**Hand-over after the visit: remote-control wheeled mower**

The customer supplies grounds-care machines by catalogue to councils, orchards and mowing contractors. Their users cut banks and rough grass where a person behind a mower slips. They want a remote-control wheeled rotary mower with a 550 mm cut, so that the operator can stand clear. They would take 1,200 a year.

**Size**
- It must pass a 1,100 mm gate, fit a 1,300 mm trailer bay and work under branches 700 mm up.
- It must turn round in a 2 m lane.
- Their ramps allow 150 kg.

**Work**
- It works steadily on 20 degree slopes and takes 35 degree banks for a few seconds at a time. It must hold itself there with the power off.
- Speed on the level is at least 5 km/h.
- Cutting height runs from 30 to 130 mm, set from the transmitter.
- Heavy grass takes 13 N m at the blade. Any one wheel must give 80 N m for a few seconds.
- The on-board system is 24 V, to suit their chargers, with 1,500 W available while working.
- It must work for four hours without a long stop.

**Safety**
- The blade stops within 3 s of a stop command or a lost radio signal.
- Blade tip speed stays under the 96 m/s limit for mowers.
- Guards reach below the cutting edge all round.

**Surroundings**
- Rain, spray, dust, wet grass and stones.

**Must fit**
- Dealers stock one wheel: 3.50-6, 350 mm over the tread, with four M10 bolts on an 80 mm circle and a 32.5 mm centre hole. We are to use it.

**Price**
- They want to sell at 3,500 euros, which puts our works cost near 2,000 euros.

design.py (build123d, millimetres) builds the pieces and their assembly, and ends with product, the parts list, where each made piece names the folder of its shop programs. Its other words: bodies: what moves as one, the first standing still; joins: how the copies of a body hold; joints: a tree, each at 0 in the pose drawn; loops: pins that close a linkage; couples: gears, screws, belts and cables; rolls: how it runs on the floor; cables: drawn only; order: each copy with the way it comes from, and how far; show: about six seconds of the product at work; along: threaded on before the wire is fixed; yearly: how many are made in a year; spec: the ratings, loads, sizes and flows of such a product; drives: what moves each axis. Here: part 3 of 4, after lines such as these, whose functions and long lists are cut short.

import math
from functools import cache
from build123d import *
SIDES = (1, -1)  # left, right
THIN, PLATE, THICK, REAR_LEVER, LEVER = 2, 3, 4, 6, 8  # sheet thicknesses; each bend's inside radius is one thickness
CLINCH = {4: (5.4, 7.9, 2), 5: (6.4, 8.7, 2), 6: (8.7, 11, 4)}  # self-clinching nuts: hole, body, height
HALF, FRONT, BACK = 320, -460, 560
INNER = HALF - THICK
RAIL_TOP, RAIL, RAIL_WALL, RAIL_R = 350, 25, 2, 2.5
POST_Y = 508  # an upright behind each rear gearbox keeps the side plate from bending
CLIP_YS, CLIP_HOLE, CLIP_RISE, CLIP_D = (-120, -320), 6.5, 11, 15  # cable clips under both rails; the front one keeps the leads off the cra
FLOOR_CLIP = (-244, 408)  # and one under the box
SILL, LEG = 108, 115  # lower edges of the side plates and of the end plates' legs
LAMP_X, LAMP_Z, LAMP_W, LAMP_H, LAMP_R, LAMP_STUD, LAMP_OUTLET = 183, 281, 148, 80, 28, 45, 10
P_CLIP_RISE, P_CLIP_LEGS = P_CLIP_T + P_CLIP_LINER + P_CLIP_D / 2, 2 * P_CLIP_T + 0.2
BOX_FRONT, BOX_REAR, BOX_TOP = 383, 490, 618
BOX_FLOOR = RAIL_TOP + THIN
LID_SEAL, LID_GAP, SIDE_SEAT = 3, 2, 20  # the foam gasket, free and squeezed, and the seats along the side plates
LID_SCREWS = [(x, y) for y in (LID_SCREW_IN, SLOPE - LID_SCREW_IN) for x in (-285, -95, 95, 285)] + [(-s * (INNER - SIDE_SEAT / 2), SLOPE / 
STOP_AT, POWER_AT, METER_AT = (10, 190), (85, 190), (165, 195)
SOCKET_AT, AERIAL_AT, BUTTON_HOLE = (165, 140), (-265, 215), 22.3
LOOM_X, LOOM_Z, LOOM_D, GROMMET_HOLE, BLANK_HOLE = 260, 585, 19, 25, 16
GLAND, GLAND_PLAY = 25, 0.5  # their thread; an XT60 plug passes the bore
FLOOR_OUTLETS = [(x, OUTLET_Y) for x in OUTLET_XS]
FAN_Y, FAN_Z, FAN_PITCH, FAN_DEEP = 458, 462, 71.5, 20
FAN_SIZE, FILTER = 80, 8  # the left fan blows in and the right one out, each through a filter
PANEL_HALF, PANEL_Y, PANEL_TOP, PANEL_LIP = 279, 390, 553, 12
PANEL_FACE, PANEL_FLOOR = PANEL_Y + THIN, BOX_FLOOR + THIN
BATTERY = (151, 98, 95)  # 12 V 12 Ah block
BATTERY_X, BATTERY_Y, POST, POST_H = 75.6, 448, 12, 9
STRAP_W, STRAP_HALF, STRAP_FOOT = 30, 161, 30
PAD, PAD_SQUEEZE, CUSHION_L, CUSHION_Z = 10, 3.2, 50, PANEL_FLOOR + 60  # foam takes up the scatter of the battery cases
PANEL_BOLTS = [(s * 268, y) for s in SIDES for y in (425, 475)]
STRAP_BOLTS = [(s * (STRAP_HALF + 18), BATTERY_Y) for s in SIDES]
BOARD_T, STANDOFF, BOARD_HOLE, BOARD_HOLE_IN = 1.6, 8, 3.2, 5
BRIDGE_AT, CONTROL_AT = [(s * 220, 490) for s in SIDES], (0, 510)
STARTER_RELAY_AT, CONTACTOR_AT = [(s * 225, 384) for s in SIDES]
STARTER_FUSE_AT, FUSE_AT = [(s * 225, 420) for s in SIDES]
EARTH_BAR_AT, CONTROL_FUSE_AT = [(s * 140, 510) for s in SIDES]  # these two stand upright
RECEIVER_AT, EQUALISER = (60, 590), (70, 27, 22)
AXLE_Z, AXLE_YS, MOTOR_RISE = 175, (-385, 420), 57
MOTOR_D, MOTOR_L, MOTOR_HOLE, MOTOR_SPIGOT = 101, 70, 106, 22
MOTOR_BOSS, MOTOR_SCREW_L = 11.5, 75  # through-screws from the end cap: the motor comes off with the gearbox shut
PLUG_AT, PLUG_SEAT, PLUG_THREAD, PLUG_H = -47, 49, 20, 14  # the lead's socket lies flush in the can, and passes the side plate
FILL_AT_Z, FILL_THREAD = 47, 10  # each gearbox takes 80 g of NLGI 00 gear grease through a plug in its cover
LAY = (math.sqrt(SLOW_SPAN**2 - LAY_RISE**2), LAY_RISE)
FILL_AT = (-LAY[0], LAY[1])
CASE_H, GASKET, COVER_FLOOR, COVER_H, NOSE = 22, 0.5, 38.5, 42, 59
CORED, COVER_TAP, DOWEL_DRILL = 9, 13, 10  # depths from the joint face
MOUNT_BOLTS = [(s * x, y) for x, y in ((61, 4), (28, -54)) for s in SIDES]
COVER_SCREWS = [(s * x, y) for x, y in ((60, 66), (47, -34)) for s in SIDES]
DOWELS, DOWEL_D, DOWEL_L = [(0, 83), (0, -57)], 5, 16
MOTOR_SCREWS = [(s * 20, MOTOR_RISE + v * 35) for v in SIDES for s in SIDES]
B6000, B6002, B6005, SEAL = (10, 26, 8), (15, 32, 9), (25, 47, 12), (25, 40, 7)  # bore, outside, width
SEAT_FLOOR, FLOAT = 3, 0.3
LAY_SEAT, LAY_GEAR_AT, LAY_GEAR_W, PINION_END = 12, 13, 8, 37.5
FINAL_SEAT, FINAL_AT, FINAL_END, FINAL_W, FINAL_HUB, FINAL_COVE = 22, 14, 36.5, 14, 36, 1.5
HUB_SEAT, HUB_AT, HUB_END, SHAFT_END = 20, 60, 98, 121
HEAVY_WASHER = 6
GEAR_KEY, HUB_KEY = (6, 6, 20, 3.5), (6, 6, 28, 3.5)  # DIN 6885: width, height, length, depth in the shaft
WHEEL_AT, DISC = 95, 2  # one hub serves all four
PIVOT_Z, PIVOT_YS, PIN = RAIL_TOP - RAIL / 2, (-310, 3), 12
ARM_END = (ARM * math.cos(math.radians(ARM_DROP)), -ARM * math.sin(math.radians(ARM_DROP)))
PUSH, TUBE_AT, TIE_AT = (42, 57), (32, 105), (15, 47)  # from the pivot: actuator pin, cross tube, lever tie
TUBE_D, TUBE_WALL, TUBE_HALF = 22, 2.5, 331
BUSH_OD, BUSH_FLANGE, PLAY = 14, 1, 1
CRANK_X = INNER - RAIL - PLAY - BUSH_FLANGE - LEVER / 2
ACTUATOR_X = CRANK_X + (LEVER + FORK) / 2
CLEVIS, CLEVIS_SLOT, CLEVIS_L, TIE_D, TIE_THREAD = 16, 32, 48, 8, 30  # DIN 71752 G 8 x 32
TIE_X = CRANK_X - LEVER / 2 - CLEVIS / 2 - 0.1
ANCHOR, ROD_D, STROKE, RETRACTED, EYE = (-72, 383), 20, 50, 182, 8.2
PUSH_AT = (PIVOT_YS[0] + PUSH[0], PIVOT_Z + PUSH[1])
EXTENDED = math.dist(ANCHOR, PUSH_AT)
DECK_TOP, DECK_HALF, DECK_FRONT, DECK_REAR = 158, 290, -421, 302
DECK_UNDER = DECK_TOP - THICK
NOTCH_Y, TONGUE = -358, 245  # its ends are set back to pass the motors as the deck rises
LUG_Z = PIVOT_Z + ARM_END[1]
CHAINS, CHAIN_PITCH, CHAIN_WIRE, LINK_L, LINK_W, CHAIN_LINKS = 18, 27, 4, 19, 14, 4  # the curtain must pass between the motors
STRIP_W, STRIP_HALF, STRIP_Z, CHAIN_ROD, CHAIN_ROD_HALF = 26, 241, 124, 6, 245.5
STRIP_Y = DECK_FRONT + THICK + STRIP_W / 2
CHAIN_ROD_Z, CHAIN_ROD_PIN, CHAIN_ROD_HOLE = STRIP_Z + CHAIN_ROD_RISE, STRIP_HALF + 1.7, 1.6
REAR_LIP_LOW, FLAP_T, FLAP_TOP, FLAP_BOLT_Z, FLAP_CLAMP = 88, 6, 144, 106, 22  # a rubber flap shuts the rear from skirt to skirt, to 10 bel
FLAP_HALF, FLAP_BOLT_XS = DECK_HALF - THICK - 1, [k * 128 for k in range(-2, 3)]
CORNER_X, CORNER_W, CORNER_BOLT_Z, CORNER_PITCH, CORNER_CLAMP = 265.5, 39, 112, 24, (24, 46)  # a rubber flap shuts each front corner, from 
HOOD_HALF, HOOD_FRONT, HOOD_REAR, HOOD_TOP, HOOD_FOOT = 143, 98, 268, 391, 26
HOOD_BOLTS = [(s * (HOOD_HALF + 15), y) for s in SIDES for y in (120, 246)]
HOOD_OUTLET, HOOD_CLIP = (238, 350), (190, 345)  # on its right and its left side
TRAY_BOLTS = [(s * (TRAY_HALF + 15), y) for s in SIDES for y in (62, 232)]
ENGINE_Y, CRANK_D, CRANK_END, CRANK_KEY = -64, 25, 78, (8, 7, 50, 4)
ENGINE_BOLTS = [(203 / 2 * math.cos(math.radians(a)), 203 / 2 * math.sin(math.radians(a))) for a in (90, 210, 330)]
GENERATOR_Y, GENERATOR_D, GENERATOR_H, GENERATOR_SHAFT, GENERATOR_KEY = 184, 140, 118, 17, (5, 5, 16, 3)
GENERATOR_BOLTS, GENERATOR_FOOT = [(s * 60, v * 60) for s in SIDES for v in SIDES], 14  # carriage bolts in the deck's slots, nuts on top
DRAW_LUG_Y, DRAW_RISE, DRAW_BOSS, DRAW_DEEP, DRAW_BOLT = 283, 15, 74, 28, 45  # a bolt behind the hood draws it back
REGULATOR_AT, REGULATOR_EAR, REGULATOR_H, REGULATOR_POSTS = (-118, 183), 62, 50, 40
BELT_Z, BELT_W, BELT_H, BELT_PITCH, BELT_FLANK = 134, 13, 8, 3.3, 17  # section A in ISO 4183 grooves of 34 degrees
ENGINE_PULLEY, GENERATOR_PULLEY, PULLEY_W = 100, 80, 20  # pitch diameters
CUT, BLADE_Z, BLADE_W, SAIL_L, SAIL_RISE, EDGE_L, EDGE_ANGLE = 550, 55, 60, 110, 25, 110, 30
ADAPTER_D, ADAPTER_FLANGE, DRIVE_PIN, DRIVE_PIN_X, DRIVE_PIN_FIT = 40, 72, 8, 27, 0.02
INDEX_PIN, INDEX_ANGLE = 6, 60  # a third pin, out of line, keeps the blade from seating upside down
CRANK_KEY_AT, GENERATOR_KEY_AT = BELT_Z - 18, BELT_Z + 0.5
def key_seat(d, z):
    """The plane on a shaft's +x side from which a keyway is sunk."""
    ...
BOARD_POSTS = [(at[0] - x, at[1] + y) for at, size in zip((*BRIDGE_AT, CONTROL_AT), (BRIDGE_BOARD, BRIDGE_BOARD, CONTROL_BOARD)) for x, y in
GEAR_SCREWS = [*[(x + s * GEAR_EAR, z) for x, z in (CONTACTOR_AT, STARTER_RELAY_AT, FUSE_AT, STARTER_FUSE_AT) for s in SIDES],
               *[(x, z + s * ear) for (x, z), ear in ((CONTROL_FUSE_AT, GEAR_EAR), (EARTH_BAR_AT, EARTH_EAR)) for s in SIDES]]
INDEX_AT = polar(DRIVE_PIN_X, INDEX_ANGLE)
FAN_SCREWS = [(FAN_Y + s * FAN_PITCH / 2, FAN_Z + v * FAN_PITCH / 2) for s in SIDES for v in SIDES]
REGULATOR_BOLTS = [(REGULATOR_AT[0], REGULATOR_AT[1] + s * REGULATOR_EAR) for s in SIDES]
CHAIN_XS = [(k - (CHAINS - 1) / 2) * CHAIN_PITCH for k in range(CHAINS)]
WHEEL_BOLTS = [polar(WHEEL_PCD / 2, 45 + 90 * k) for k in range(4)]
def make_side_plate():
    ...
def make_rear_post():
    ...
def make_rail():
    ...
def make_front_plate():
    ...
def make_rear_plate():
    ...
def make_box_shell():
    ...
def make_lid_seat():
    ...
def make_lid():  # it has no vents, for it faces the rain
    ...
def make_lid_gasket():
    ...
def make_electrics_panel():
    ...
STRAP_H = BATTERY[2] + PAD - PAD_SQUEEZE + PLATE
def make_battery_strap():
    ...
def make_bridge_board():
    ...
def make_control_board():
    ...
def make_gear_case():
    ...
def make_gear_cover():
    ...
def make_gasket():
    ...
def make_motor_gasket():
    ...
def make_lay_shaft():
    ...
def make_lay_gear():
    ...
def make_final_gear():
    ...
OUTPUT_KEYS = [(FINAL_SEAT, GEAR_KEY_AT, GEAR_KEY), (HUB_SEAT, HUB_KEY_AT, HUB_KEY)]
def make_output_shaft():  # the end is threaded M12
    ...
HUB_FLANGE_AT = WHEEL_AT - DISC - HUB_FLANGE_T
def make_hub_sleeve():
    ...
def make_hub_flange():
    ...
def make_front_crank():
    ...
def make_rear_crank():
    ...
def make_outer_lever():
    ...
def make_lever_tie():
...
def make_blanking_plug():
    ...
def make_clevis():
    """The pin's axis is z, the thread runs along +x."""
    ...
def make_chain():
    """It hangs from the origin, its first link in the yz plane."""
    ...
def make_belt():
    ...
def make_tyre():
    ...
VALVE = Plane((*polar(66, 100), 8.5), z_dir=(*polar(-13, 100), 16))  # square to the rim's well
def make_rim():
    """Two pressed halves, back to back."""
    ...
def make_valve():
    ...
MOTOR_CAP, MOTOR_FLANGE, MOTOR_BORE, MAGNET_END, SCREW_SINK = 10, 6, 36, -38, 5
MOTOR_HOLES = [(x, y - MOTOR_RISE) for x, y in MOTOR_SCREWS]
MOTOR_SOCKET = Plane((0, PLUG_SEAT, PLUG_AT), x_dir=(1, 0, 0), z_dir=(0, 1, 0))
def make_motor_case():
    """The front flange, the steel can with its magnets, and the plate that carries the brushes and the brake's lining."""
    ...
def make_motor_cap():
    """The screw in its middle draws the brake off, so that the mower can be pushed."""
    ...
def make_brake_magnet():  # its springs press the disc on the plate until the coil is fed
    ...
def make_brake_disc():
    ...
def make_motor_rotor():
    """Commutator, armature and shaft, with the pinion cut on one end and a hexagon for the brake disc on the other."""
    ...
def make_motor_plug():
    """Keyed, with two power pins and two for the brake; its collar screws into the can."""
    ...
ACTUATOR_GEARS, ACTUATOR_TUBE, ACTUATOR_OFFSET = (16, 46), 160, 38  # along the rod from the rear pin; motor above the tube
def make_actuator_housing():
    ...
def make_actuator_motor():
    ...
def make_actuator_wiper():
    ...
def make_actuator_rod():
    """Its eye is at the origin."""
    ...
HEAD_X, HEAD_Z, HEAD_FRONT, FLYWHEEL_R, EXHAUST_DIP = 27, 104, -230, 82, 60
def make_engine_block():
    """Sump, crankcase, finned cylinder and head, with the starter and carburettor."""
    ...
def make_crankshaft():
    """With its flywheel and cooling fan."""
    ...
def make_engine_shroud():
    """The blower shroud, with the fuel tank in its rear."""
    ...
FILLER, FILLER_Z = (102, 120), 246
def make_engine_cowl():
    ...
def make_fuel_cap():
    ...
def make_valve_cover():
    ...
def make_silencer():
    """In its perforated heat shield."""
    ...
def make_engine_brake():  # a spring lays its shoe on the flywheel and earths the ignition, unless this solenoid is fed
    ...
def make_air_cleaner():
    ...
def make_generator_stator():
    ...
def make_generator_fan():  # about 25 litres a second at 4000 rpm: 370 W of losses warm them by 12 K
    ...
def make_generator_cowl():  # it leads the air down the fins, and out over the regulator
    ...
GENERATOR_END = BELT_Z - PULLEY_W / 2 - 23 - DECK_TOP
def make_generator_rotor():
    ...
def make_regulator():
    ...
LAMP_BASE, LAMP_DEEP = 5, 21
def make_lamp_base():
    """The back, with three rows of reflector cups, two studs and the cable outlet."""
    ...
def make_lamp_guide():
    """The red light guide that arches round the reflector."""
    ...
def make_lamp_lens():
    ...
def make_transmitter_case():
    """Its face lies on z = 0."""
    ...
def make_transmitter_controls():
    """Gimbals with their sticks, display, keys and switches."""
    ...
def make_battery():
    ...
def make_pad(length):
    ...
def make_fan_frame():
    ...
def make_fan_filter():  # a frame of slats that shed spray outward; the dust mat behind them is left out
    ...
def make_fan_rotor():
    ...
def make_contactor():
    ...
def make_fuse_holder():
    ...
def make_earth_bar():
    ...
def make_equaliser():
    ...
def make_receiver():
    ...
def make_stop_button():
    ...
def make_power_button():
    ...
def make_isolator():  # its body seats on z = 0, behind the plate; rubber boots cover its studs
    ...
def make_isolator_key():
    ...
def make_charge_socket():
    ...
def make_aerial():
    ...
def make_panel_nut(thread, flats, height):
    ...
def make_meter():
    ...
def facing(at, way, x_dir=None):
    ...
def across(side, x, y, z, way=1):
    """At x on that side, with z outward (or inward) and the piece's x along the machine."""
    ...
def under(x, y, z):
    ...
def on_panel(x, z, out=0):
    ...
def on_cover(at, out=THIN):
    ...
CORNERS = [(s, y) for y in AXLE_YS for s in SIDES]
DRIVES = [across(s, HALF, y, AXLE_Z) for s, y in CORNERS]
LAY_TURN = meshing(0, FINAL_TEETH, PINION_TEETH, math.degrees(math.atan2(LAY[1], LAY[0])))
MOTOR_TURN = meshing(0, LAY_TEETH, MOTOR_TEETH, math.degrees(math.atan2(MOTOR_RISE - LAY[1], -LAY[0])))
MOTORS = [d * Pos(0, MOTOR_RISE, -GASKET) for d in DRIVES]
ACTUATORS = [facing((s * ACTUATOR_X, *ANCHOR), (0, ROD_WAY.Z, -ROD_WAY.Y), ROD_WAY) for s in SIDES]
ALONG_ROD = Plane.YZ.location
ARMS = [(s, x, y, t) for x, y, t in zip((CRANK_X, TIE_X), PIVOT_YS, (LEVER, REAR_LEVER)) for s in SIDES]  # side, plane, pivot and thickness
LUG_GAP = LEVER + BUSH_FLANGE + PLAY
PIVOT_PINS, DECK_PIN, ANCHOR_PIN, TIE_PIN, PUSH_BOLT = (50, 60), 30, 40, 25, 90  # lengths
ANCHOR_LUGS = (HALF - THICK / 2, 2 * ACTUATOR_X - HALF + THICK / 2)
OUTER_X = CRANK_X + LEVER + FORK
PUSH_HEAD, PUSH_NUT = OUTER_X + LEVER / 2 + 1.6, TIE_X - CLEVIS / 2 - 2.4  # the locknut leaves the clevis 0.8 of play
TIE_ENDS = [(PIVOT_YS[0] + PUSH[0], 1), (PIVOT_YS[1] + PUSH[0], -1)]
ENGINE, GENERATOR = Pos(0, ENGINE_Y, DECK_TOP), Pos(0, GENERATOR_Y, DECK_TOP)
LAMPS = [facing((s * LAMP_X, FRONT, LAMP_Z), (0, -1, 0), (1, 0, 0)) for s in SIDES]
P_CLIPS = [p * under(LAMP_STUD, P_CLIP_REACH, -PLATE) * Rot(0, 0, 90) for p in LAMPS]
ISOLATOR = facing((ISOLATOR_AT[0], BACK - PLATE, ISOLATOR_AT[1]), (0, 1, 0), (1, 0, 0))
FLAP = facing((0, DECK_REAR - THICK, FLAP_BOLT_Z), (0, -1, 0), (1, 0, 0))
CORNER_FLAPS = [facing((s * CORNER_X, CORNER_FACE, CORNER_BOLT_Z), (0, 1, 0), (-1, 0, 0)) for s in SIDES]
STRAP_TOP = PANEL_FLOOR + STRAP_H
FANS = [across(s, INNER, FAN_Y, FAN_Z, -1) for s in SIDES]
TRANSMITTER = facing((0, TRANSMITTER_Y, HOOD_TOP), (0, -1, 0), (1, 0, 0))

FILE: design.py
FLIP = Rot(180, 0, 0)


def keyed(d, z, key):
    return key_seat(d - 2 * key[3], z).location


def split_at(side, head_x, length, y, z, d=PIN, way=1):
    """The split pin in a clevis pin whose head bears at head_x and faces outward (or inward)."""
    return facing((side * (head_x - way * (length - CLEVIS_PIN[d][3])), y, z + d / 2), (0, 0, 1), (0, 1, 0))


WIDEST_BEND = 110


def run(body, *corners):
    """A cable's way on one body: straight between its corners, each bend as wide as the runs beside it allow."""
    points = [Vector(c) for c in corners]
    legs = [b - a for a, b in zip(points, points[1:])]
    turns = [0, *[math.tan(math.radians(u.get_angle(v)) / 2) for u, v in zip(legs, legs[1:])], 0]
    room = [min(leg.length / (a + b + 1e-9), WIDEST_BEND) for leg, a, b in zip(legs, turns, turns[1:])]
    cuts = [0, *[turn * min(before, after) for turn, before, after in zip(turns[1:], room, room[1:])], 0]
    way = []
    for start, leg, first, last in zip(points, legs, cuts, cuts[1:]):
        for along in (first, leg.length - last):
            at = start + leg.normalized() * along
            if way and (at - Vector(way[-1][1])).length < 2:
                way.pop()
            way.append([body, [round(v, 2) for v in at], [round(v, 4) for v in leg.normalized()]])
    return way


# The loom falls from the box to the left rail
LOOM = run("frame", (LOOM_X, BOX_FRONT - 3, LOOM_Z), (LOOM_X, 352, LOOM_Z), (253, 298, 500), (247, 228, 416), (242, 110, 331), (243, 50, 316))
TIES = [facing(at, way) for _, at, way in LOOM[2:7:2]] + [facing((LOOM_X, BOX_FRONT + 7.2, LOOM_Z), (0, -1, 0))]  # the last takes any pull, behind the grommet
# A thinner one sags from the clip under the box toward the right rail, 12 clear of the rear deck pin
RIGHT_LOOM = run("frame", *[(FLOOR_CLIP[0], FLOOR_CLIP[1] + dy, RAIL_TOP - CLIP_RISE) for dy in (8, -32)], (-240, 280, 304), (-234, 150, 292), (-234, 50, 300))
SMALL_TIES = [facing(at, way) for _, at, way in RIGHT_LOOM[3:6:2]]
CLIPS = [*[under(s * (INNER - RAIL / 2), y, RAIL_TOP - RAIL) for s in SIDES for y in CLIP_YS], under(*FLOOR_CLIP, RAIL_TOP), facing((HOOD_HALF, *HOOD_CLIP), (1, 0, 0), (0, 1, 0))]
GLANDS = [Pos(*p, BOX_FLOOR) for p in FLOOR_OUTLETS] + [across(-1, HOOD_HALF - THIN, *HOOD_OUTLET, -1)]


# ---------------------------------------------------------------- assembly

if __name__ == "__main__":
    side_plate, rail, actuator_lug, deck_lug, lid_seat = make_side_plate(), make_rail(), make_actuator_lug(), make_deck_lug(), make_lid_seat()
    gear_case, gear_cover, gasket, lay_shaft, lay_gear, final_gear = make_gear_case(), make_gear_cover(), make_gasket(), make_lay_shaft(), make_lay_gear(), make_final_gear()
    output_shaft, hub_sleeve, hub_flange, tyre, rim, valve = make_output_shaft(), make_hub_sleeve(), make_hub_flange(), make_tyre(), make_rim(), make_valve()
    motor_case, motor_cap, motor_rotor, shaft_seal = make_motor_case(), make_motor_cap(), make_motor_rotor(), make_shaft_seal()
    brake_magnet, brake_disc, motor_plug, fill_plug = make_brake_magnet(), make_brake_disc(), make_motor_plug(), make_fill_plug()
    carriage_bolt, flange_nut, flap_bolt, contactor, fan_filter = make_carriage_bolt(), make_flange_nut(), make_flange_bolt(6, 20), make_contactor(), make_fan_filter()
    lay_rings, inner_rings, outer_rings = make_bearing_rings(*B6000), make_bearing_rings(*B6002), make_bearing_rings(*B6005)
    gear_key, hub_key, dowel, motor_screw, cover_screw = make_key(GEAR_KEY), make_key(HUB_KEY), make_rod(DOWEL_D, DOWEL_L), make_cap_screw(MOTOR_SCREW_L), make_cap_screw(30)
    front_crank, rear_crank, outer_lever, lever_tie, tie_rod = make_front_crank(), make_rear_crank(), make_outer_lever(), make_lever_tie(), make_tie_rod()
    housing, actuator_motor, wiper, actuator_rod, clevis = make_actuator_housing(), make_actuator_motor(), make_actuator_wiper(), make_actuator_rod(), make_clevis()
    bush, rear_bush, thin_nut, chain, small_tie, tube_plug = make_bush(LEVER), make_bush(REAR_LEVER), make_thin_nut(), make_chain(), make_cable_tie(CLIP_D), make_tube_plug()
    split_pin, small_split_pin, rod_split_pin = *[make_split_pin(d, CLEVIS_PIN[d][2]) for d in (PIN, 8)], make_split_pin(CHAIN_ROD, CHAIN_ROD_HOLE)
    front_pin, rear_pin, deck_pin, anchor_pin, tie_pin = *[make_clevis_pin(PIN, n) for n in (*PIVOT_PINS, DECK_PIN)], make_clevis_pin(8, ANCHOR_PIN), make_clevis_pin(8, TIE_PIN)
    washer8, washer12, hub_washer, standoff = make_ring(8.4, 16, 1.6), make_ring(13, 24, 2.5), make_ring(13, 30, HEAVY_WASHER), make_ring(3, 4.2, STANDOFF)
    pivot_spacer, rod_spacer, drive_pin = make_ring(12.5, 20, 12), make_ring(8.4, 14, 5), make_rod(DRIVE_PIN, 16)
    nut, clinch = {d: make_locknut(d) for d in (4, 5, 8, 12)}, {d: make_clinch_nut(d) for d in CLINCH}
    bolt6, bolt8, wheel_bolt, push_bolt = make_flange_bolt(6, 12), make_flange_bolt(8, 20), make_flange_bolt(10, 16), make_hexagon_bolt(8, PUSH_BOLT)
    lid_screw, fan_screw, gear_screw, board_screw = make_button_screw(5, 12), make_button_screw(4, 40), make_button_screw(4, 8), make_button_screw(3, 6)
    lamp_base, lamp_guide, lamp_lens, fan_frame, fan_rotor = make_lamp_base(), make_lamp_guide(), make_lamp_lens(), make_fan_frame(), make_fan_rotor()
    battery, cushion, bridge_board, fuse_holder, panel_nut = make_battery(), make_pad(CUSHION_L), make_bridge_board(), make_fuse_holder(), make_panel_nut(22, 26, 4)
    cable_tie, cable_clip, gland, gland_nut, rear_post, motor_gasket = make_cable_tie(LOOM_D), make_cable_clip(), make_gland(GLAND, 30, LOOM_D), make_panel_nut(GLAND, 32, 6), make_rear_post(), make_motor_gasket()
    p_clip_band, p_clip_liner = make_p_clip_band(), make_p_clip_liner()
    corner_plate, corner_flap, corner_clamp = make_corner_plate(), make_corner_flap(), make_corner_clamp()
    assembly = Compound(children=[
        *[Pos(s * (HALF - THICK / 2), 0, 0) * side_plate for s in SIDES],  # Side plate
        *[Pos(s * (INNER - RAIL / 2), 0, PIVOT_Z) * rail for s in SIDES],  # Rail
        *[Pos(s * (INNER - RAIL / 2), POST_Y, LEG) * rear_post for s in SIDES],  # Rear post
        Pos(0, FRONT, 0) * make_front_plate(),  # Front plate-1
        Pos(0, 0, 0) * make_rear_plate(),  # Rear plate-1
        Pos(0, 0, 0) * make_box_shell(),  # Box shell-1
        *[Pos(s * x, *ANCHOR) * actuator_lug for s in SIDES for x in ANCHOR_LUGS],  # Actuator lug
        *[on_cover(p, -LID_GAP - PLATE) * lid_seat for p in LID_SCREWS[8:]],  # Lid seat
        *[on_cover(p, -LID_GAP - (THIN if 4 <= k < 8 else PLATE)) * FLIP * clinch[5] for k, p in enumerate(LID_SCREWS)],  # Lid nut
        on_cover((0, 0), -LID_SEAL) * make_lid_gasket(),  # Lid gasket-1
        on_cover((0, 0), 0) * make_lid(),  # Lid-1
        *[on_cover(p) * lid_screw for p in LID_SCREWS],  # Lid screw
        on_cover(STOP_AT) * make_stop_button(),  # Stop button-1

        on_cover(STOP_AT, 0) * FLIP * panel_nut,  # Stop button nut-1
        on_cover(POWER_AT) * make_power_button(),  # Power button-1
        on_cover(POWER_AT, 0) * FLIP * panel_nut,  # Power button nut-1
        ISOLATOR * make_isolator(),  # Isolator-1
        ISOLATOR * make_isolator_key(),  # Isolator key-1
        ISOLATOR * Pos(0, 0, PLATE) * panel_nut,  # Isolator nut-1
        on_cover(SOCKET_AT) * make_charge_socket(),  # Charge socket-1
        on_cover(SOCKET_AT, 0) * FLIP * make_panel_nut(16, 19, 3),  # Charge socket nut-1
        on_cover(AERIAL_AT) * make_aerial(),  # Aerial-1
        on_cover(AERIAL_AT, 0) * FLIP * make_panel_nut(6, 10, 2.5),  # Aerial nut-1
        on_cover(METER_AT) * make_meter(),  # Battery meter-1
        facing((LOOM_X, BOX_FRONT, LOOM_Z), (0, -1, 0)) * make_grommet(GROMMET_HOLE, LOOM_D),  # Grommet-1
        *[g * gland for g in GLANDS],  # Gland
        *[g * under(0, 0, -THIN) * gland_nut for g in GLANDS],  # Gland nut
        *[c * cable_clip for c in CLIPS],  # Cable clip
        facing((-LOOM_X, BOX_FRONT, LOOM_Z), (0, -1, 0)) * make_blanking_plug(),  # Blanking plug-1
        *[t * cable_tie for t in TIES],  # Cable tie
        *[t * small_tie for t in SMALL_TIES],  # Small cable tie
        *[f * fan_filter for f in FANS],  # Fan filter
        *[f * Pos(0, 0, FILTER) * fan_frame for f in FANS],  # Fan frame
        *[f * Pos(0, 0, FILTER) * fan_rotor for f in FANS],  # Fan rotor
        *[across(s, HALF, *p) * fan_screw for s in SIDES for p in FAN_SCREWS],  # Fan screw
        *[across(s, INNER - FILTER - FAN_DEEP, *p, -1) * nut[4] for s in SIDES for p in FAN_SCREWS],  # Fan nut
        Pos(0, 0, 0) * make_electrics_panel(),  # Electrics panel-1
        *[Pos(*p, PANEL_FLOOR) * clinch[6] for p in PANEL_BOLTS],  # Panel nut
        *[Pos(*p, PANEL_FLOOR + PLATE) * clinch[6] for p in STRAP_BOLTS],  # Strap nut
        *[under(*p, RAIL_TOP) * bolt6 for p in PANEL_BOLTS + STRAP_BOLTS],  # Floor bolt
        *[on_panel(*p, -THIN) * standoff for p in BOARD_POSTS],  # Standoff
        *[on_panel(*p, STANDOFF - THIN) * bridge_board for p in BRIDGE_AT],  # Bridge board
        on_panel(*CONTROL_AT, STANDOFF - THIN) * make_control_board(),  # Control board-1
        *[on_panel(*p, STANDOFF - THIN + BOARD_T) * board_screw for p in BOARD_POSTS],  # Board screw
        on_panel(*RECEIVER_AT, BOX_FRONT - PANEL_Y) * make_receiver(),  # Receiver-1
        on_panel(*CONTACTOR_AT) * contactor,  # Contactor-1
        on_panel(*STARTER_RELAY_AT) * contactor,  # Starter relay-1
        on_panel(*CONTROL_FUSE_AT) * Rot(0, 0, 90) * fuse_holder,  # Control fuse-1
        on_panel(*EARTH_BAR_AT) * Rot(0, 0, 90) * make_earth_bar(),  # Earth bar-1
        on_panel(*FUSE_AT) * fuse_holder,  # Main fuse-1
        on_panel(*STARTER_FUSE_AT) * fuse_holder,  # Starter fuse-1
        *[on_panel(*p, -THIN) * FLIP * clinch[4] for p in GEAR_SCREWS],  # Switchgear nut
        *[on_panel(*p, 3) * gear_screw for p in GEAR_SCREWS],  # Switchgear screw
        *[Pos(s * BATTERY_X, BATTERY_Y, PANEL_FLOOR) * battery for s in SIDES],  # Battery
        Pos(0, BATTERY_Y, PANEL_FLOOR) * make_battery_strap(),  # Battery strap-1
        Pos(0, BATTERY_Y, STRAP_TOP) * make_equaliser(),  # Equaliser-1
        Pos(0, BATTERY_Y, PANEL_FLOOR + STRAP_H - PLATE) * make_pad(2 * BATTERY[0] - 10),  # Battery pad-1
        *[facing((s * (STRAP_HALF - PLATE), BATTERY_Y, CUSHION_Z), (s, 0, 0), (0, 0, 1)) * cushion for s in SIDES],  # Battery cushion
        *[facing((s * BATTERY_X, PANEL_FACE, CUSHION_Z), (0, -1, 0), (1, 0, 0)) * cushion for s in SIDES],  # Battery cushion
        *[p * lamp_base for p in LAMPS],  # Lamp base
        *[p * Pos(0, 0, LAMP_BASE) * lamp_guide for p in LAMPS],  # Lamp light guide
        *[p * Pos(0, 0, LAMP_BASE) * lamp_lens for p in LAMPS],  # Lamp lens
        *[c * p_clip_band for c in P_CLIPS],  # P-clip band
        *[c * p_clip_liner for c in P_CLIPS],  # P-clip liner
        *[p * under(s * LAMP_STUD, 0, -PLATE - legs) * nut[5] for p in LAMPS for s, legs in zip(SIDES, (P_CLIP_LEGS, 0))],  # Lamp nut
        *[d * gear_case for d in DRIVES],  # Gear case
        *[d * Pos(0, 0, CASE_H) * gasket for d in DRIVES],  # Gasket
        *[d * gear_cover for d in DRIVES],  # Gear cover
        *[d * Pos(*FILL_AT, FILL_AT_Z) * fill_plug for d in DRIVES],  # Grease plug
        *[d * Pos(*p, CASE_H - DOWEL_DRILL + 1) * dowel for d in DRIVES for p in DOWELS],  # Dowel
        *[d * Pos(*p, COVER_H) * cover_screw for d in DRIVES for p in COVER_SCREWS],  # Cover screw
        *[d * under(*p, -THICK) * bolt8 for d in DRIVES for p in MOUNT_BOLTS],  # Gearbox bolt
        *[m * motor_gasket for m in MOTORS],  # Motor gasket
        *[m * motor_case for m in MOTORS],  # Motor case
        *[m * motor_cap for m in MOTORS],  # Motor end cap
        *[m * Rot(0, 0, MOTOR_TURN) * motor_rotor for m in MOTORS],  # Motor rotor
        *[m * brake_magnet for m in MOTORS],  # Brake magnet
        *[m * Rot(0, 0, MOTOR_TURN) * brake_disc for m in MOTORS],  # Brake disc
        *[m * MOTOR_SOCKET.location * motor_plug for m in MOTORS],  # Motor plug
        *[m * under(*p, SCREW_SINK - MOTOR_L) * motor_screw for m in MOTORS for p in MOTOR_HOLES],  # Motor screw
        *[d * Pos(*LAY) * Rot(0, 0, LAY_TURN) * lay_shaft for d in DRIVES],  # Lay shaft
        *[d * Pos(*LAY, LAY_GEAR_AT) * lay_gear for d in DRIVES],  # Lay gear
        *[d * Pos(*LAY, z) * lay_rings[0] for d in DRIVES for z in (SEAT_FLOOR, COVER_FLOOR)],  # Lay bearing inner ring
        *[d * Pos(*LAY, z) * lay_rings[1] for d in DRIVES for z in (SEAT_FLOOR, COVER_FLOOR)],  # Lay bearing outer ring
        *[d * output_shaft for d in DRIVES],  # Output shaft
        *[d * keyed(*OUTPUT_KEYS[0]) * gear_key for d in DRIVES],  # Gear key
        *[d * Pos(0, 0, FINAL_AT) * final_gear for d in DRIVES],  # Final gear
        *[d * Pos(0, 0, SEAT_FLOOR) * inner_rings[0] for d in DRIVES],  # Case bearing inner ring
        *[d * Pos(0, 0, SEAT_FLOOR) * inner_rings[1] for d in DRIVES],  # Case bearing outer ring
        *[d * Pos(0, 0, COVER_FLOOR) * outer_rings[0] for d in DRIVES],  # Wheel bearing inner ring
        *[d * Pos(0, 0, COVER_FLOOR) * outer_rings[1] for d in DRIVES],  # Wheel bearing outer ring
        *[d * under(0, 0, NOSE) * shaft_seal for d in DRIVES],  # Shaft seal
        *[d * keyed(*OUTPUT_KEYS[1]) * hub_key for d in DRIVES],  # Hub key
        *[d * hub_sleeve for d in DRIVES],  # Hub sleeve
        *[d * Pos(0, 0, HUB_FLANGE_AT) * hub_flange for d in DRIVES],  # Hub flange
        *[d * Pos(0, 0, HUB_END) * hub_washer for d in DRIVES],  # Hub washer
        *[d * Pos(0, 0, HUB_END + HEAVY_WASHER) * nut[12] for d in DRIVES],  # Hub nut
        *[d * Pos(0, 0, WHEEL_AT) * rim for d in DRIVES],  # Rim
        *[d * Pos(0, 0, WHEEL_AT) * VALVE.location * valve for d in DRIVES],  # Tyre valve
        *[across(1, s * (HALF + WHEEL_AT), y, AXLE_Z) * tyre for s, y in CORNERS],  # Tyre
        *[d * Pos(*p, WHEEL_AT + DISC) * wheel_bolt for d in DRIVES for p in WHEEL_BOLTS],  # Wheel bolt
        Pos(0, PIVOT_YS[0] + TUBE_AT[0], PIVOT_Z + TUBE_AT[1]) * make_cross_tube(),  # Cross tube-1
        *[across(s, TUBE_HALF, PIVOT_YS[0] + TUBE_AT[0], PIVOT_Z + TUBE_AT[1]) * tube_plug for s in SIDES],  # Tube plug
        *[Pos(s * CRANK_X, PIVOT_YS[0], PIVOT_Z) * front_crank for s in SIDES],  # Front crank
        *[Pos(s * OUTER_X, PIVOT_YS[0], PIVOT_Z) * outer_lever for s in SIDES],  # Outer lever
        *[Pos(s * ACTUATOR_X, PIVOT_YS[0] + TIE_AT[0], PIVOT_Z + TIE_AT[1]) * lever_tie for s in SIDES],  # Lever tie
        *[Pos(s * TIE_X, PIVOT_YS[1], PIVOT_Z) * rear_crank for s in SIDES],  # Rear crank
        *[across(s, x + t / 2, y, PIVOT_Z) * bush for s, x, y, t in ARMS[:2]],  # Pivot bush
        *[across(s, x - t / 2, y + ARM_END[0], LUG_Z, -1) * bush for s, x, y, t in ARMS[:2]],  # Arm bush
        *[across(s, x + t / 2, y, PIVOT_Z) * rear_bush for s, x, y, t in ARMS[2:]],  # Rear pivot bush
        *[across(s, x - t / 2, y + ARM_END[0], LUG_Z, -1) * rear_bush for s, x, y, t in ARMS[2:]],  # Rear arm bush
        *[across(s, HALF, PIVOT_YS[0], PIVOT_Z) * front_pin for s in SIDES],  # Front pivot pin
        *[across(s, HALF, PIVOT_YS[1], PIVOT_Z) * rear_pin for s in SIDES],  # Rear pivot pin
        *[across(s, INNER - RAIL - PLAY, PIVOT_YS[1], PIVOT_Z, -1) * pivot_spacer for s in SIDES],  # Pivot spacer
        *[across(s, x - t / 2 - 0.1, y, PIVOT_Z, -1) * washer12 for s, x, y, t in ARMS],  # Pivot washer
        *[split_at(s, HALF, n, y, PIVOT_Z) * split_pin for n, y in zip(PIVOT_PINS, PIVOT_YS) for s in SIDES],  # Pivot split pin
        *[across(s, x - LUG_GAP - LEVER / 2, y + ARM_END[0], LUG_Z, -1) * deck_pin for s, x, y, t in ARMS],  # Deck pin
        *[across(s, x + t / 2 + 0.2, y + ARM_END[0], LUG_Z) * washer12 for s, x, y, t in ARMS],  # Deck washer
        *[split_at(s, x - LUG_GAP - LEVER / 2, DECK_PIN, y + ARM_END[0], LUG_Z, way=-1) * split_pin for s, x, y, t in ARMS],  # Deck split pin
        *[a * housing for a in ACTUATORS],  # Actuator housing
        *[a * Pos(ACTUATOR_GEARS[1], 0, ACTUATOR_OFFSET) * ALONG_ROD * actuator_motor for a in ACTUATORS],  # Actuator motor
        *[a * Pos(ACTUATOR_TUBE, 0, 0) * ALONG_ROD * wiper for a in ACTUATORS],  # Actuator wiper
        *[a * Pos(EXTENDED, 0, 0) * actuator_rod for a in ACTUATORS],  # Actuator rod
        *[across(s, HALF, *ANCHOR) * anchor_pin for s in SIDES],  # Anchor pin
        *[across(s, ANCHOR_LUGS[1] - THICK / 2 - 0.2, *ANCHOR, -1) * washer8 for s in SIDES],  # Anchor washer
        *[split_at(s, HALF, ANCHOR_PIN, *ANCHOR, 8) * small_split_pin for s in SIDES],  # Anchor split pin
        *[across(s, PUSH_HEAD, *PUSH_AT) * push_bolt for s in SIDES],  # Push bolt
        *[across(s, ACTUATOR_X + v * (ROD_D / 2 + 0.75), *PUSH_AT, v) * rod_spacer for s in SIDES for v in SIDES],  # Rod spacer
        *[across(s, x, *PUSH_AT) * washer8 for s in SIDES for x in (PUSH_HEAD - 1.6, PUSH_NUT)],  # Push washer
        *[across(s, PUSH_NUT, *PUSH_AT, -1) * nut[8] for s in SIDES],  # Push nut
        *[facing((s * TIE_X, PUSH_AT[0] + CLEVIS_SLOT + 2, PUSH_AT[1]), (0, 1, 0)) * tie_rod for s in SIDES],  # Tie rod
        *[facing((s * TIE_X, y, PUSH_AT[1]), (1, 0, 0), (0, v, 0)) * clevis for s in SIDES for y, v in TIE_ENDS],  # Clevis
        *[facing((s * TIE_X, y + v * CLEVIS_L, PUSH_AT[1]), (0, v, 0), (0, 0, 1)) * thin_nut for s in SIDES for y, v in TIE_ENDS],  # Clevis nut
        *[across(s, TIE_X + CLEVIS / 2, TIE_ENDS[1][0], PUSH_AT[1]) * tie_pin for s in SIDES],  # Tie pin
        *[across(s, TIE_X - CLEVIS / 2 - 0.2, TIE_ENDS[1][0], PUSH_AT[1], -1) * washer8 for s in SIDES],  # Tie washer
        *[split_at(s, TIE_X + CLEVIS / 2, TIE_PIN, TIE_ENDS[1][0], PUSH_AT[1], 8) * small_split_pin for s in SIDES],  # Tie split pin
        Pos(0, 0, 0) * make_deck(),  # Deck-1
        *[Pos(s * (x - LUG_GAP), y + ARM_END[0], LUG_Z) * deck_lug for s, x, y, t in ARMS],  # Deck lug
        Location((0, DRAW_LUG_Y, DECK_TOP + DRAW_RISE), (0, 0, 90)) * make_draw_lug(),  # Draw lug-1
        Pos(0, STRIP_Y, STRIP_Z) * make_chain_strip(),  # Chain strip-1
        Pos(0, STRIP_Y, CHAIN_ROD_Z) * make_chain_rod(),  # Chain rod-1
        *[Location((s * CHAIN_ROD_PIN, STRIP_Y, CHAIN_ROD_Z + CHAIN_ROD / 2), (0, 0, 90)) * rod_split_pin for s in SIDES],  # Chain split pin
        *[Pos(x, STRIP_Y, CHAIN_ROD_Z + CHAIN_ROD / 2) * chain for x in CHAIN_XS],  # Chain
        FLAP * make_rear_flap(),  # Rear flap-1
        FLAP * Pos(0, 0, FLAP_T) * make_flap_clamp(),  # Flap clamp-1
        *[Pos(s * (TONGUE - THICK / 2), 0, 0) * corner_plate for s in SIDES],  # Corner plate
        *[c * corner_flap for c in CORNER_FLAPS],  # Corner flap
        *[c * Pos(0, 0, FLAP_T) * corner_clamp for c in CORNER_FLAPS],  # Corner clamp
        *[FLAP * Pos(x, 0, FLAP_T + PLATE) * clinch[6] for x in FLAP_BOLT_XS],  # Flap nut
        *[c * Pos(0, v * CORNER_PITCH / 2, FLAP_T + PLATE) * clinch[6] for c in CORNER_FLAPS for v in SIDES],  # Flap nut
        *[FLAP * under(x, 0, -THICK) * flap_bolt for x in FLAP_BOLT_XS],  # Flap bolt
        *[c * under(0, v * CORNER_PITCH / 2, -THICK) * flap_bolt for c in CORNER_FLAPS for v in SIDES],  # Flap bolt
        *[under(*p, DECK_UNDER) * clinch[6] for p in HOOD_BOLTS + REGULATOR_BOLTS],  # Deck nut
        *[Pos(*p, DECK_TOP) * clinch[6] for p in TRAY_BOLTS],  # Deck nut
        ENGINE * make_engine_block(),  # Engine block-1
        ENGINE * make_crankshaft(),  # Crankshaft-1
        ENGINE * make_engine_shroud(),  # Engine shroud-1
        ENGINE * make_engine_cowl(),  # Engine cowl-1
        ENGINE * Pos(*FILLER, FILLER_Z) * make_fuel_cap(),  # Fuel cap-1
        ENGINE * facing((HEAD_X, HEAD_FRONT, HEAD_Z), (0, -1, 0), (1, 0, 0)) * make_valve_cover(),  # Valve cover-1
        ENGINE * make_silencer(),  # Silencer-1
        ENGINE * make_air_cleaner(),  # Air cleaner-1
        ENGINE * make_engine_brake(),  # Engine brake-1
        *[ENGINE * under(*p, -THICK) * bolt8 for p in ENGINE_BOLTS],  # Engine bolt
        GENERATOR * make_generator_stator(),  # Generator stator-1
        GENERATOR * make_generator_rotor(),  # Generator rotor-1
        GENERATOR * Pos(0, 0, GENERATOR_H + 3) * make_generator_fan(),  # Generator fan-1
        GENERATOR * make_generator_cowl(),  # Generator cowl-1
        *[GENERATOR * under(*p, -THICK) * carriage_bolt for p in GENERATOR_BOLTS],  # Generator bolt
        *[GENERATOR * Pos(*p, GENERATOR_FOOT) * flange_nut for p in GENERATOR_BOLTS],  # Generator nut
        facing((0, DRAW_LUG_Y + REAR_LEVER / 2, DECK_TOP + DRAW_RISE), (0, 1, 0)) * make_hexagon_bolt(8, DRAW_BOLT),  # Draw bolt-1
        facing((0, GENERATOR_Y + DRAW_BOSS, DECK_TOP + DRAW_RISE), (0, 1, 0)) * thin_nut,  # Draw nut-1
        Pos(*REGULATOR_AT, DECK_TOP) * make_regulator(),  # Regulator-1
        *[Pos(*p, DECK_TOP + THICK) * bolt6 for p in REGULATOR_BOLTS],  # Regulator bolt
        Pos(0, ENGINE_Y, 0) * keyed(CRANK_D, CRANK_KEY_AT, CRANK_KEY) * make_key(CRANK_KEY),  # Crank key-1
        Pos(0, GENERATOR_Y, 0) * keyed(GENERATOR_SHAFT, GENERATOR_KEY_AT, GENERATOR_KEY) * make_key(GENERATOR_KEY),  # Generator key-1
        Pos(0, ENGINE_Y, BELT_Z) * make_engine_pulley(),  # Engine pulley-1
        Pos(0, GENERATOR_Y, BELT_Z) * make_generator_pulley(),  # Generator pulley-1
        under(0, GENERATOR_Y, BELT_Z - PULLEY_W / 2) * hub_washer,  # Pulley washer-1
        under(0, GENERATOR_Y, BELT_Z - PULLEY_W / 2 - HEAVY_WASHER) * nut[12],  # Pulley nut-1
        Pos(0, ENGINE_Y, BELT_Z) * make_belt(),  # Belt-1
        Pos(0, 0, DECK_UNDER) * make_belt_tray(),  # Belt tray-1
        *[under(*p, DECK_UNDER - THIN) * bolt6 for p in TRAY_BOLTS],  # Tray bolt
        Pos(0, ENGINE_Y, BLADE_Z + THICK) * make_blade_adapter(),  # Blade adapter-1
        *[Pos(s * DRIVE_PIN_X, ENGINE_Y, BLADE_Z) * drive_pin for s in SIDES],  # Drive pin
        Pos(0, ENGINE_Y, BLADE_Z) * Pos(*INDEX_AT) * make_rod(INDEX_PIN, 16),  # Index pin-1
        Pos(0, ENGINE_Y, BLADE_Z) * make_blade(),  # Blade-1
        under(0, ENGINE_Y, BLADE_Z) * make_ring(10.5, 28, 4),  # Blade washer-1
        under(0, ENGINE_Y, BLADE_Z - 4) * make_hexagon_bolt(10, 45),  # Blade bolt-1
        Pos(0, HOOD_Y, DECK_TOP) * make_generator_hood(),  # Generator hood-1
        Pos(0, HOOD_REAR - THIN / 2, DECK_TOP) * make_hood_end(),  # Hood end-1
        *[Pos(*p, DECK_TOP + THIN) * bolt6 for p in HOOD_BOLTS],  # Hood bolt
        TRANSMITTER * make_transmitter_case(),  # Transmitter case-1
        TRANSMITTER * make_transmitter_controls(),  # Transmitter controls-1
    ])


# ---------------------------------------------------------------- product

RED, CRIMSON, BLACK, ZINC = "#e03a22 paint", "#d0202a paint", "black paint", "zinc steel"
STEEL = "mild steel S235"
MADE = {
    "Side plate": ("structural steel S355", RED), "Rail": (STEEL, RED), "Rear post": (STEEL, RED), "Front plate": (STEEL, RED), "Rear plate": (STEEL, RED), "Box shell": (STEEL, RED), "Actuator lug": (STEEL, RED), "Lid": (STEEL, RED),
    "Lid seat": (STEEL, RED), "Lid gasket": ("foam", "black rubber"), "Draw lug": (STEEL, BLACK), "Flap clamp": (STEEL, BLACK),
    "Rear flap": ("rubber EPDM", "black rubber"), "Corner flap": ("rubber EPDM", "black rubber"),  # two-ply belting
    "Corner plate": (STEEL, BLACK), "Corner clamp": (STEEL, BLACK),
    "Electrics panel": ("galvanised steel DX51D", ZINC), "Battery strap": ("galvanised steel DX51D", ZINC), "Bridge board": ("FR4", "green plastic"), "Control board": ("FR4", "green plastic"),
    "Gear case": ("aluminium A380", "aluminium"), "Gear cover": ("aluminium A380", "aluminium"), "Gasket": ("card", "card"), "Motor gasket": ("card", "card"),  # oil-proof gasket paper
    "Lay shaft": ("case-hardening steel 16MnCr5", "bright steel"), "Lay gear": ("case-hardening steel 16MnCr5", "bright steel"), "Final gear": ("case-hardening steel 16MnCr5", "bright steel"),
    "Output shaft": ("alloy steel 42CrMo4", "bright steel"), "Hub sleeve": (STEEL, ZINC), "Hub flange": (STEEL, ZINC),
    "Cross tube": (STEEL, BLACK), "Front crank": (STEEL, BLACK), "Outer lever": (STEEL, BLACK), "Lever tie": (STEEL, BLACK), "Rear crank": (STEEL, BLACK), "Tie rod": (STEEL, ZINC),
    "Deck": (STEEL, BLACK), "Deck lug": (STEEL, BLACK), "Chain strip": (STEEL, BLACK), "Chain rod": (STEEL, ZINC), "Belt tray": (STEEL, BLACK), "Generator hood": (STEEL, CRIMSON), "Hood end": (STEEL, CRIMSON),
    "Engine pulley": ("steel C45", ZINC), "Generator pulley": ("steel C45", ZINC), "Blade adapter": ("steel C45", ZINC),
    "Blade": ("wear steel 450 HB", BLACK),  # boron steel at 45 HRC
}


def thread(male, d, start, end, at=(0, 0), pitch=None):
    return {"male": male, "d": d, "pitch": pitch or {5: 0.8, 6: 1, 8: 1.25, 10: 1.5, 12: 1.75}[d], "from": [*at, start], "to": [*at, end]}


def bought(name, material, finish, grams, *threads, **words):
    return {"bought": name, "material": material, "finish": finish, "grams": grams, **({"threads": list(threads)} if threads else {}), **words}


def flange_bolt(d, length, grams):
    return bought(f"hex flange bolt M{d} x {length}, serrated, class 8.8, zinc plated, DIN 6921", "steel, class 8.8", ZINC, grams, thread(True, d, 0, -length))


def clevis_pin(d, length, grams):
    return bought(f"clevis pin ISO2341 B {d} x {length}, {CLEVIS_PIN[d][2]} mm cross hole, zinc-plated", "free-cutting steel", YELLOW_ZINC, grams)


def key(size, grams):
    return bought("parallel key DIN6885 A {} x {} x {}, steel C45".format(*size), "steel C45", "bright steel", grams)


def control(name, unit, finish, grams, d, pitch, nut_h):
    return {name: bought(unit, "pa6", finish, grams, thread(True, d, -0.5, -13, pitch=pitch)), f"{name} nut": bought(unit, "brass", "nickel", round(d * nut_h / 18, 1), thread(False, d, 0, nut_h, pitch=pitch))}


def gland_set(name, d, insert, grams):
    return {name: bought(f"cable gland M{d} x 1.5, nylon, {insert}", "pa6", "black plastic", grams, thread(True, d, -0.5, -9, pitch=1.5)),
            f"{name} nut": bought(f"nylon locknut M{d} x 1.5", "pa6", "black plastic", d / 10, thread(False, d, 0, 6, pitch=1.5))}


YELLOW_ZINC = "brass"
MOTOR = "brushed dc motor 24 V 350 W 19 A 3000 rpm, 101 mm, with 12-tooth pinion and built-in spring-applied brake 2.5 N m, 24 V 10 W"
ACTUATOR = "electric linear actuator 24 V, 1500 N, 6 mm/s, stroke 50, self-locking to 4000 N, with end switches"
PETROL = "vertical-shaft petrol engine 196 cc, 4.8 kW, shaft 25 mm, with tank, silencer, automatic choke, 12 V starter and spring-applied flywheel brake 6 N m with its 24 V 18 W solenoid"
DYNAMO = "permanent-magnet generator 28 V 1500 W, three-phase, fan-cooled"
MASTER = "sealed battery isolator key switch 150 A, 300 A for a minute, 22 mm, with auxiliary contact"
WHEEL = "pneumatic wheel 3.50-6, chevron tyre and inner tube on a two-part steel rim, 150 kg"
LAMP = "LED lamp 24 V 6 W, sealed, with two M5 studs"
P_CLIP = "P-clip 5 mm, band 12 wide, rubber-lined steel, M5"
FAN = "brushless dc fan motor with impeller, 80 mm square, 24 V 2.4 W"
FOAM = "self-adhesive EPDM foam strip 30 x 10"
RADIO = "2.4 GHz two-stick radio transmitter with display and its own cells"
LARGE_WASHER = bought("heavy washer DIN7349 13 x 30 x 6", "mild steel", ZINC, 27)
BUSH, REAR_BUSH = [bought(f"flanged composite bush 12 x 14 x {t + BUSH_FLANGE}, flange 20", "mild steel strip with sintered bronze and PTFE lining", "tin-plated steel", 4) for t in (LEVER, REAR_LEVER)]
FUSE = bought("bolt-down fuse 100 A 32 V in its holder", "pa6", "black plastic", 45)
SPLIT_PIN = bought("split pin of half-round wire, 3.2 x 20, legs bent flat", "mild steel", ZINC, 1.4)
SMALL_SPLIT_PIN = bought("split pin of half-round wire, 2 x 14, legs bent flat", "mild steel", ZINC, 0.4)
STANDARD = {  # screws that have neither a locknut nor a serrated flange go in with medium threadlocker
    "CLINCH M4": ["Switchgear nut"], "CLINCH M5": ["Lid nut"], "CLINCH M6": ["Panel nut", "Strap nut", "Deck nut", "Flap nut"], "STANDOFF M3x8": ["Standoff"],
    "ISO7380 M3x6": ["Board screw"], "ISO7380 M4x8": ["Switchgear screw"], "ISO7380 M4x40": ["Fan screw"], "ISO7380 M5x12": ["Lid screw"],
    f"ISO4762 M5x{MOTOR_SCREW_L}": ["Motor screw"], f"ISO4017 M8x{DRAW_BOLT}": ["Draw bolt"], "ISO2338 6x16": ["Index pin"], "ISO4762 M5x30": ["Cover screw"], "ISO4017 M10x45": ["Blade bolt"],
    "ISO10511 M4": ["Fan nut"], "ISO7040 M5": ["Lamp nut"], "ISO7040 M8": ["Push nut"], "ISO7040 M12": ["Hub nut", "Pulley nut"], "ISO4035 M8": ["Clevis nut", "Draw nut"],
    "ISO7089 M8": ["Anchor washer", "Push washer", "Tie washer"], "ISO7089 M12": ["Pivot washer", "Deck washer"], "ISO2338 5x16": ["Dowel"], "ISO2338 8x16": ["Drive pin"],
    "BEARING 6000-2RS": ["Lay bearing inner ring", "Lay bearing outer ring"], "BEARING 6002-2RS": ["Case bearing inner ring", "Case bearing outer ring"], "BEARING 6005-2RS": ["Wheel bearing inner ring", "Wheel bearing outer ring"],
}
PIECES = {
    **{name: {"folder": name.lower().replace(" ", "_"), "material": material, "finish": finish} for name, (material, finish) in MADE.items()},

    **{name: {"bought": size} for size, names in STANDARD.items() for name in names},
    **{name: flange_bolt(6, 12, 7) for name in ("Floor bolt", "Regulator bolt", "Tray bolt", "Hood bolt")},
    **{name: flange_bolt(8, 20, 17) for name in ("Gearbox bolt", "Engine bolt")},
    "Flap bolt": flange_bolt(6, 20, 8),
    "Generator bolt": bought("carriage bolt M8 x 30, DIN 603, class 4.6, zinc plated", "steel, class 4.6", ZINC, 16.5, thread(True, 8, -8, -30)),
    "Generator nut": bought("serrated flange nut M8, class 8, zinc plated, DIN 6923", "steel, class 8", ZINC, 7, thread(False, 8, 0, 8)),
    "Grease plug": bought("screw plug DIN908 M10x1, steel, hexagon socket 5, with thread sealant", "steel", ZINC, 6, thread(True, FILL_THREAD, 0, -8, pitch=1)),
    "Wheel bolt": flange_bolt(10, 16, 26),
    "Push bolt": bought(f"hexagon bolt ISO4014 M8 x {PUSH_BOLT}, part thread, class 8.8, zinc plated", "steel, class 8.8", ZINC, 41, thread(True, 8, 22 - PUSH_BOLT, -PUSH_BOLT)),
    "Chain split pin": bought("split pin of half-round wire, 1.6 x 12, legs bent flat", "mild steel", ZINC, 0.2),
    "Tube plug": bought("barbed push-in plug for round tube 22 x 2.5", "TPE", "black plastic", 2),
    "Front pivot pin": clevis_pin(PIN, PIVOT_PINS[0], 52), "Rear pivot pin": clevis_pin(PIN, PIVOT_PINS[1], 62), "Deck pin": clevis_pin(PIN, DECK_PIN, 34),
    "Anchor pin": clevis_pin(8, ANCHOR_PIN, 17), "Tie pin": clevis_pin(8, TIE_PIN, 13),
    "Pivot split pin": SPLIT_PIN, "Deck split pin": SPLIT_PIN, "Anchor split pin": SMALL_SPLIT_PIN, "Tie split pin": SMALL_SPLIT_PIN,
    "Pivot bush": BUSH, "Arm bush": BUSH, "Rear pivot bush": REAR_BUSH, "Rear arm bush": REAR_BUSH, "Hub washer": LARGE_WASHER, "Pulley washer": LARGE_WASHER,
    "Blade washer": bought("hardened washer DIN6340 10.5 x 28 x 4", "steel, 350 HV", "blackened steel", 16),
    "Pivot spacer": bought("steel spacer sleeve 12.5 x 20 x 12", "mild steel", ZINC, 18), "Rod spacer": bought("steel spacer sleeve 8.4 x 14 x 5", "mild steel", ZINC, 4),
    "Gear key": key(GEAR_KEY, 5), "Hub key": key(HUB_KEY, 7), "Crank key": key(CRANK_KEY, 21), "Generator key": key(GENERATOR_KEY, 3),
    "Clevis": bought("clevis DIN71752 G 8 x 32, zinc-plated", "free-cutting steel", YELLOW_ZINC, 54, {**thread(False, 8, 0, 0), "from": [CLEVIS_L, 0, 0], "to": [CLEVIS_SLOT, 0, 0]}),
    "Shaft seal": bought("rotary shaft seal 25 x 40 x 7, type A, nbr", "rubber", "black rubber", 12),
    "Chain": bought("link chain DIN5685-A 4 x 19, 4 links, zinc-plated", "mild steel", ZINC, 23),
    "Belt": bought("raw-edge V-belt AX, 13 x 8, inside length 750", "rubber", "black rubber", 82),
    "Grommet": bought("rubber grommet for a 25 mm hole, 25 x 19, 2 mm panel", "rubber", "black rubber", 3),
    **gland_set("Gland", GLAND, "with a split insert for its cables", 19),
    "Cable clip": bought("push-mount nylon loom tie, 4.8 wide, for a 6.5 mm hole", "pa6", "black plastic", 1.5, flexible=True),
    "P-clip band": bought(P_CLIP, "zinc steel", ZINC, 4.2), "P-clip liner": bought(P_CLIP, "rubber", "black rubber", 0.6, flexible=True),
    "Blanking plug": bought("blind rubber grommet for a 16 mm hole, 2 mm panel", "rubber", "black rubber", 2),
    **{name: bought("black UV-proof nylon loom tie, 3.6 wide", "pa6", "black plastic", 0.4, flexible=True) for name in ("Cable tie", "Small cable tie")},
    "Motor case": bought(MOTOR, "steel", BLACK, 1350, {**thread(False, PLUG_THREAD, 0, 0, pitch=1), "from": [0, PLUG_SEAT, PLUG_AT], "to": [0, PLUG_SEAT - 5.2, PLUG_AT]}),
    "Brake magnet": bought(MOTOR, "steel", ZINC, 330), "Brake disc": bought(MOTOR, "steel with friction lining", "dark grey paint", 30),
    "Motor plug": bought("sealed keyed motor plug, 2 x 45 A and 2 x 3 A, screw lock M20 x 1", "pa6", "black plastic", 18, thread(True, PLUG_THREAD, 0, -4.5, pitch=1)),
    "Motor end cap": bought(MOTOR, "aluminium", "grey paint", 200), "Motor rotor": bought(MOTOR, "steel", "copper", 1150),
    "Rim": bought(WHEEL, "mild steel", CRIMSON, 1100), "Tyre": bought(WHEEL, "rubber", "black rubber", 1900), "Tyre valve": bought(WHEEL, "brass", "brass", 10),
    "Actuator housing": bought(ACTUATOR, "aluminium and zinc", "aluminium", 390), "Actuator motor": bought(ACTUATOR, "steel", ZINC, 330),
    "Actuator wiper": bought(ACTUATOR, "pa6", "black plastic", 4), "Actuator rod": bought(ACTUATOR, "stainless steel", "chrome", 190),
    "Engine block": bought(PETROL, "aluminium", "dark grey paint", 7400, *[thread(False, 8, 0, 18, p) for p in ENGINE_BOLTS]),
    "Crankshaft": bought(PETROL, "steel", "blackened steel", 3700, thread(False, 10, CRANK_END - DECK_TOP, CRANK_END - DECK_TOP + 30)),
    "Engine shroud": bought(PETROL, "HDPE", "#b0142c plastic", 850), "Engine cowl": bought(PETROL, "pa6", "#3c3e44 plastic", 600), "Fuel cap": bought(PETROL, "pa6", "dark grey plastic", 40),
    "Valve cover": bought(PETROL, "steel", ZINC, 130), "Silencer": bought(PETROL, "steel", BLACK, 900), "Air cleaner": bought(PETROL, "PP", "black plastic", 350),
    "Engine brake": bought(PETROL, "steel", ZINC, 320),
    "Generator stator": bought(DYNAMO, "aluminium", "aluminium", 3700, {**thread(False, 8, 0, 0), "from": [0, DRAW_BOSS, DRAW_RISE], "to": [0, DRAW_BOSS - DRAW_DEEP, DRAW_RISE]}),
    "Generator fan": bought(DYNAMO, "pa6", "black plastic", 45), "Generator cowl": bought(DYNAMO, "aluminium", "black paint", 180),
    "Generator rotor": bought(DYNAMO, "steel", "bright steel", 2100, thread(True, 12, GENERATOR_END, GENERATOR_END + 24)),
    "Regulator": bought("three-phase rectifier and regulator 60 A, set to 27.4 V", "aluminium", "aluminium", 450),
    "Lamp base": bought(LAMP, "ABS", "chrome", 110, *[thread(True, 5, 0, -14, (s * LAMP_STUD, 0)) for s in SIDES]),
    "Lamp light guide": bought(LAMP, "PC", "#ff2050 plastic", 40), "Lamp lens": bought(LAMP, "PC", "clear", 38),
    "Fan frame": bought(FAN, "pbt, glass-filled", "black plastic", 44), "Fan rotor": bought(FAN, "pbt, glass-filled", "dark grey plastic", 30),
    "Fan filter": bought("80 mm fan filter with spray slats and washable mat, IP44", "ABS", "black plastic", 22),
    "Battery": bought("sealed deep-cycle lead-acid battery 12 V 12 Ah, 151 x 98 x 95, M5 terminals", "ABS", "black plastic", 4200),  # each cable ends in a booted ring lug
    "Battery pad": bought(FOAM, "foam", "black rubber", 12), "Battery cushion": bought(FOAM, "foam", "black rubber", 2),
    **{name: bought("sealed dc contactor 150 A, 300 A for a minute, coil 24 V 5 W", "pa6", "black plastic", 300) for name in ("Contactor", "Starter relay")},
    "Main fuse": FUSE, "Starter fuse": FUSE, "Control fuse": bought("bolt-down fuse 20 A 32 V in its holder", "pa6", "black plastic", 45),
    "Earth bar": bought("bus bar 150 A with four M6 studs, on an insulating base", "brass", "nickel", 90),
    "Equaliser": bought("potted battery equaliser 2 x 12 V 5 A, its three leads fused 5 A at their lugs", "ABS", "black plastic", 90),
    "Receiver": bought("2.4 GHz eight-channel radio receiver 5 V, with failsafe", "ABS", "black plastic", 12),
    "Battery meter": bought("sealed snap-in battery meter 24 V", "ABS", "black plastic", 22),
    **control("Stop button", "sealed mushroom stop switch for a 22 mm hole, latching, 24 V 6 A, normally closed", "red plastic", 56, 22, 1.5, 4),
    **control("Power button", "sealed latching power switch for a 22 mm hole, 24 V 5 A", "stainless steel", 34, 22, 1, 4),
    "Isolator": bought(MASTER, "pa6", "black plastic", 130, thread(True, 22, 0.5, 16, pitch=1.5)), "Isolator key": bought(MASTER, "pa6", "red plastic", 8),
    "Isolator nut": bought(MASTER, "brass", "nickel", 4.9, thread(False, 22, 0, 4, pitch=1.5)),
    **control("Charge socket", "sealed two-pole charging socket for a 16 mm hole, 7 A", "nickel", 12, 16, 1, 3),
    **control("Aerial", "2.4 GHz stub aerial on a bulkhead socket", "black plastic", 9, 6, 0.75, 2.5),
    "Transmitter case": bought(RADIO, "ABS", "#c9ccd1 plastic", 420), "Transmitter controls": bought(RADIO, "ABS", "black plastic", 130),
}
PIECES["Gear case"]["threads"] = [thread(False, 8, 0, CASE_H, p) for p in MOUNT_BOLTS] + [thread(False, 5, CASE_H, CASE_H - COVER_TAP, p) for p in COVER_SCREWS] + [thread(False, 5, 0, MOTOR_BOSS, p) for p in MOTOR_SCREWS]
PIECES["Gear cover"]["threads"] = [thread(False, FILL_THREAD, FILL_AT_Z, COVER_FLOOR, FILL_AT, pitch=1)]
PIECES["Fan screw"]["finish"] = ZINC


def one(name, k=1):
    return f"{name}-{k}"


def some(name, count, first=1):
    return [one(name, first + k) for k in range(count)]


def share(name, count, k):
    """The k-th set of `count` copies."""
    return some(name, count, count * (k - 1) + 1)


def ones(k, *names):
    return [one(name, k) for name in names]


FOUR, TWO, HANDS = (1, 2, 3, 4), (1, 2), ("left", "right")
ENGINE_PARTS = ones(1, "Engine block", "Engine shroud", "Engine cowl", "Fuel cap", "Valve cover", "Silencer", "Air cleaner", "Engine brake")
TRANSMITTER_PARTS = ones(1, "Transmitter case", "Transmitter controls")
BODIES = {
    "frame": ["Side plate-1"],
    "front crank": ["Cross tube-1", *[c for k in TWO for c in ones(k, "Front crank", "Outer lever", "Lever tie", "Tube plug", "Pivot bush", "Arm bush", "Push bolt", "Push nut")], *some("Rod spacer", 4), *some("Push washer", 4)],
    "deck": [*ones(1, "Deck", "Draw lug", "Draw bolt", "Draw nut", "Chain strip", "Chain rod", "Rear flap", "Flap clamp", "Generator stator", "Generator cowl", "Regulator", "Belt", "Belt tray", "Generator hood", "Hood end"),
             *ENGINE_PARTS, *TRANSMITTER_PARTS, *ones(len(GLANDS), "Gland", "Gland nut"), one("Cable clip", len(CLIPS)),  # the chains hang loose and swing
             *[c for name, count in (("Deck lug", 4), ("Deck pin", 4), ("Deck washer", 4), ("Deck split pin", 4), ("Chain split pin", 2), ("Chain", CHAINS), ("Deck nut", 10), ("Flap nut", 9), ("Flap bolt", 9), ("Corner plate", 2), ("Corner flap", 2), ("Corner clamp", 2),
                                     ("Engine bolt", 3), ("Generator bolt", 4), ("Generator nut", 4), ("Regulator bolt", 2), ("Tray bolt", 4), ("Hood bolt", 4)) for c in some(name, count)]],
    "blade": [*ones(1, "Crankshaft", "Crank key", "Engine pulley", "Blade adapter", "Index pin", "Blade", "Blade washer", "Blade bolt"), *some("Drive pin", 2)],
    "generator": ones(1, "Generator rotor", "Generator fan", "Generator key", "Generator pulley", "Pulley washer", "Pulley nut"),
}
ACROSS = [1, 0, 0]


def hinge(name, on, at, axis=ACROSS, moves=None, **words):
    return {"name": name, "type": "hinge", "on": on, "moves": moves or name, "at": list(at), "axis": axis, **words}


LIFT_RANGE = [RETRACTED - EXTENDED, RETRACTED + STROKE - EXTENDED]  # cutting heights of 20 and 150
JOINTS = [
    hinge("front crank", "frame", (0, PIVOT_YS[0], PIVOT_Z)),
    hinge("deck", "front crank", (0, PIVOT_YS[0] + ARM_END[0], LUG_Z)),
    hinge("blade", "deck", (0, ENGINE_Y, DECK_TOP), [0, 0, -1]),
    hinge("generator", "deck", (0, GENERATOR_Y, DECK_TOP), [0, 0, -1]),
]
LOOPS = []
COUPLES = [{"follows": "generator", "drive": "blade", "between": ["Generator pulley-1", "Engine pulley-1"], "belt": "Belt-1"}]
MOTIVE = [{"joint": "blade", "by": ["Engine block-1", "Crankshaft-1"], "rated": 12, "peak": 13, "speed": 3200 * 6, "brake": True}]
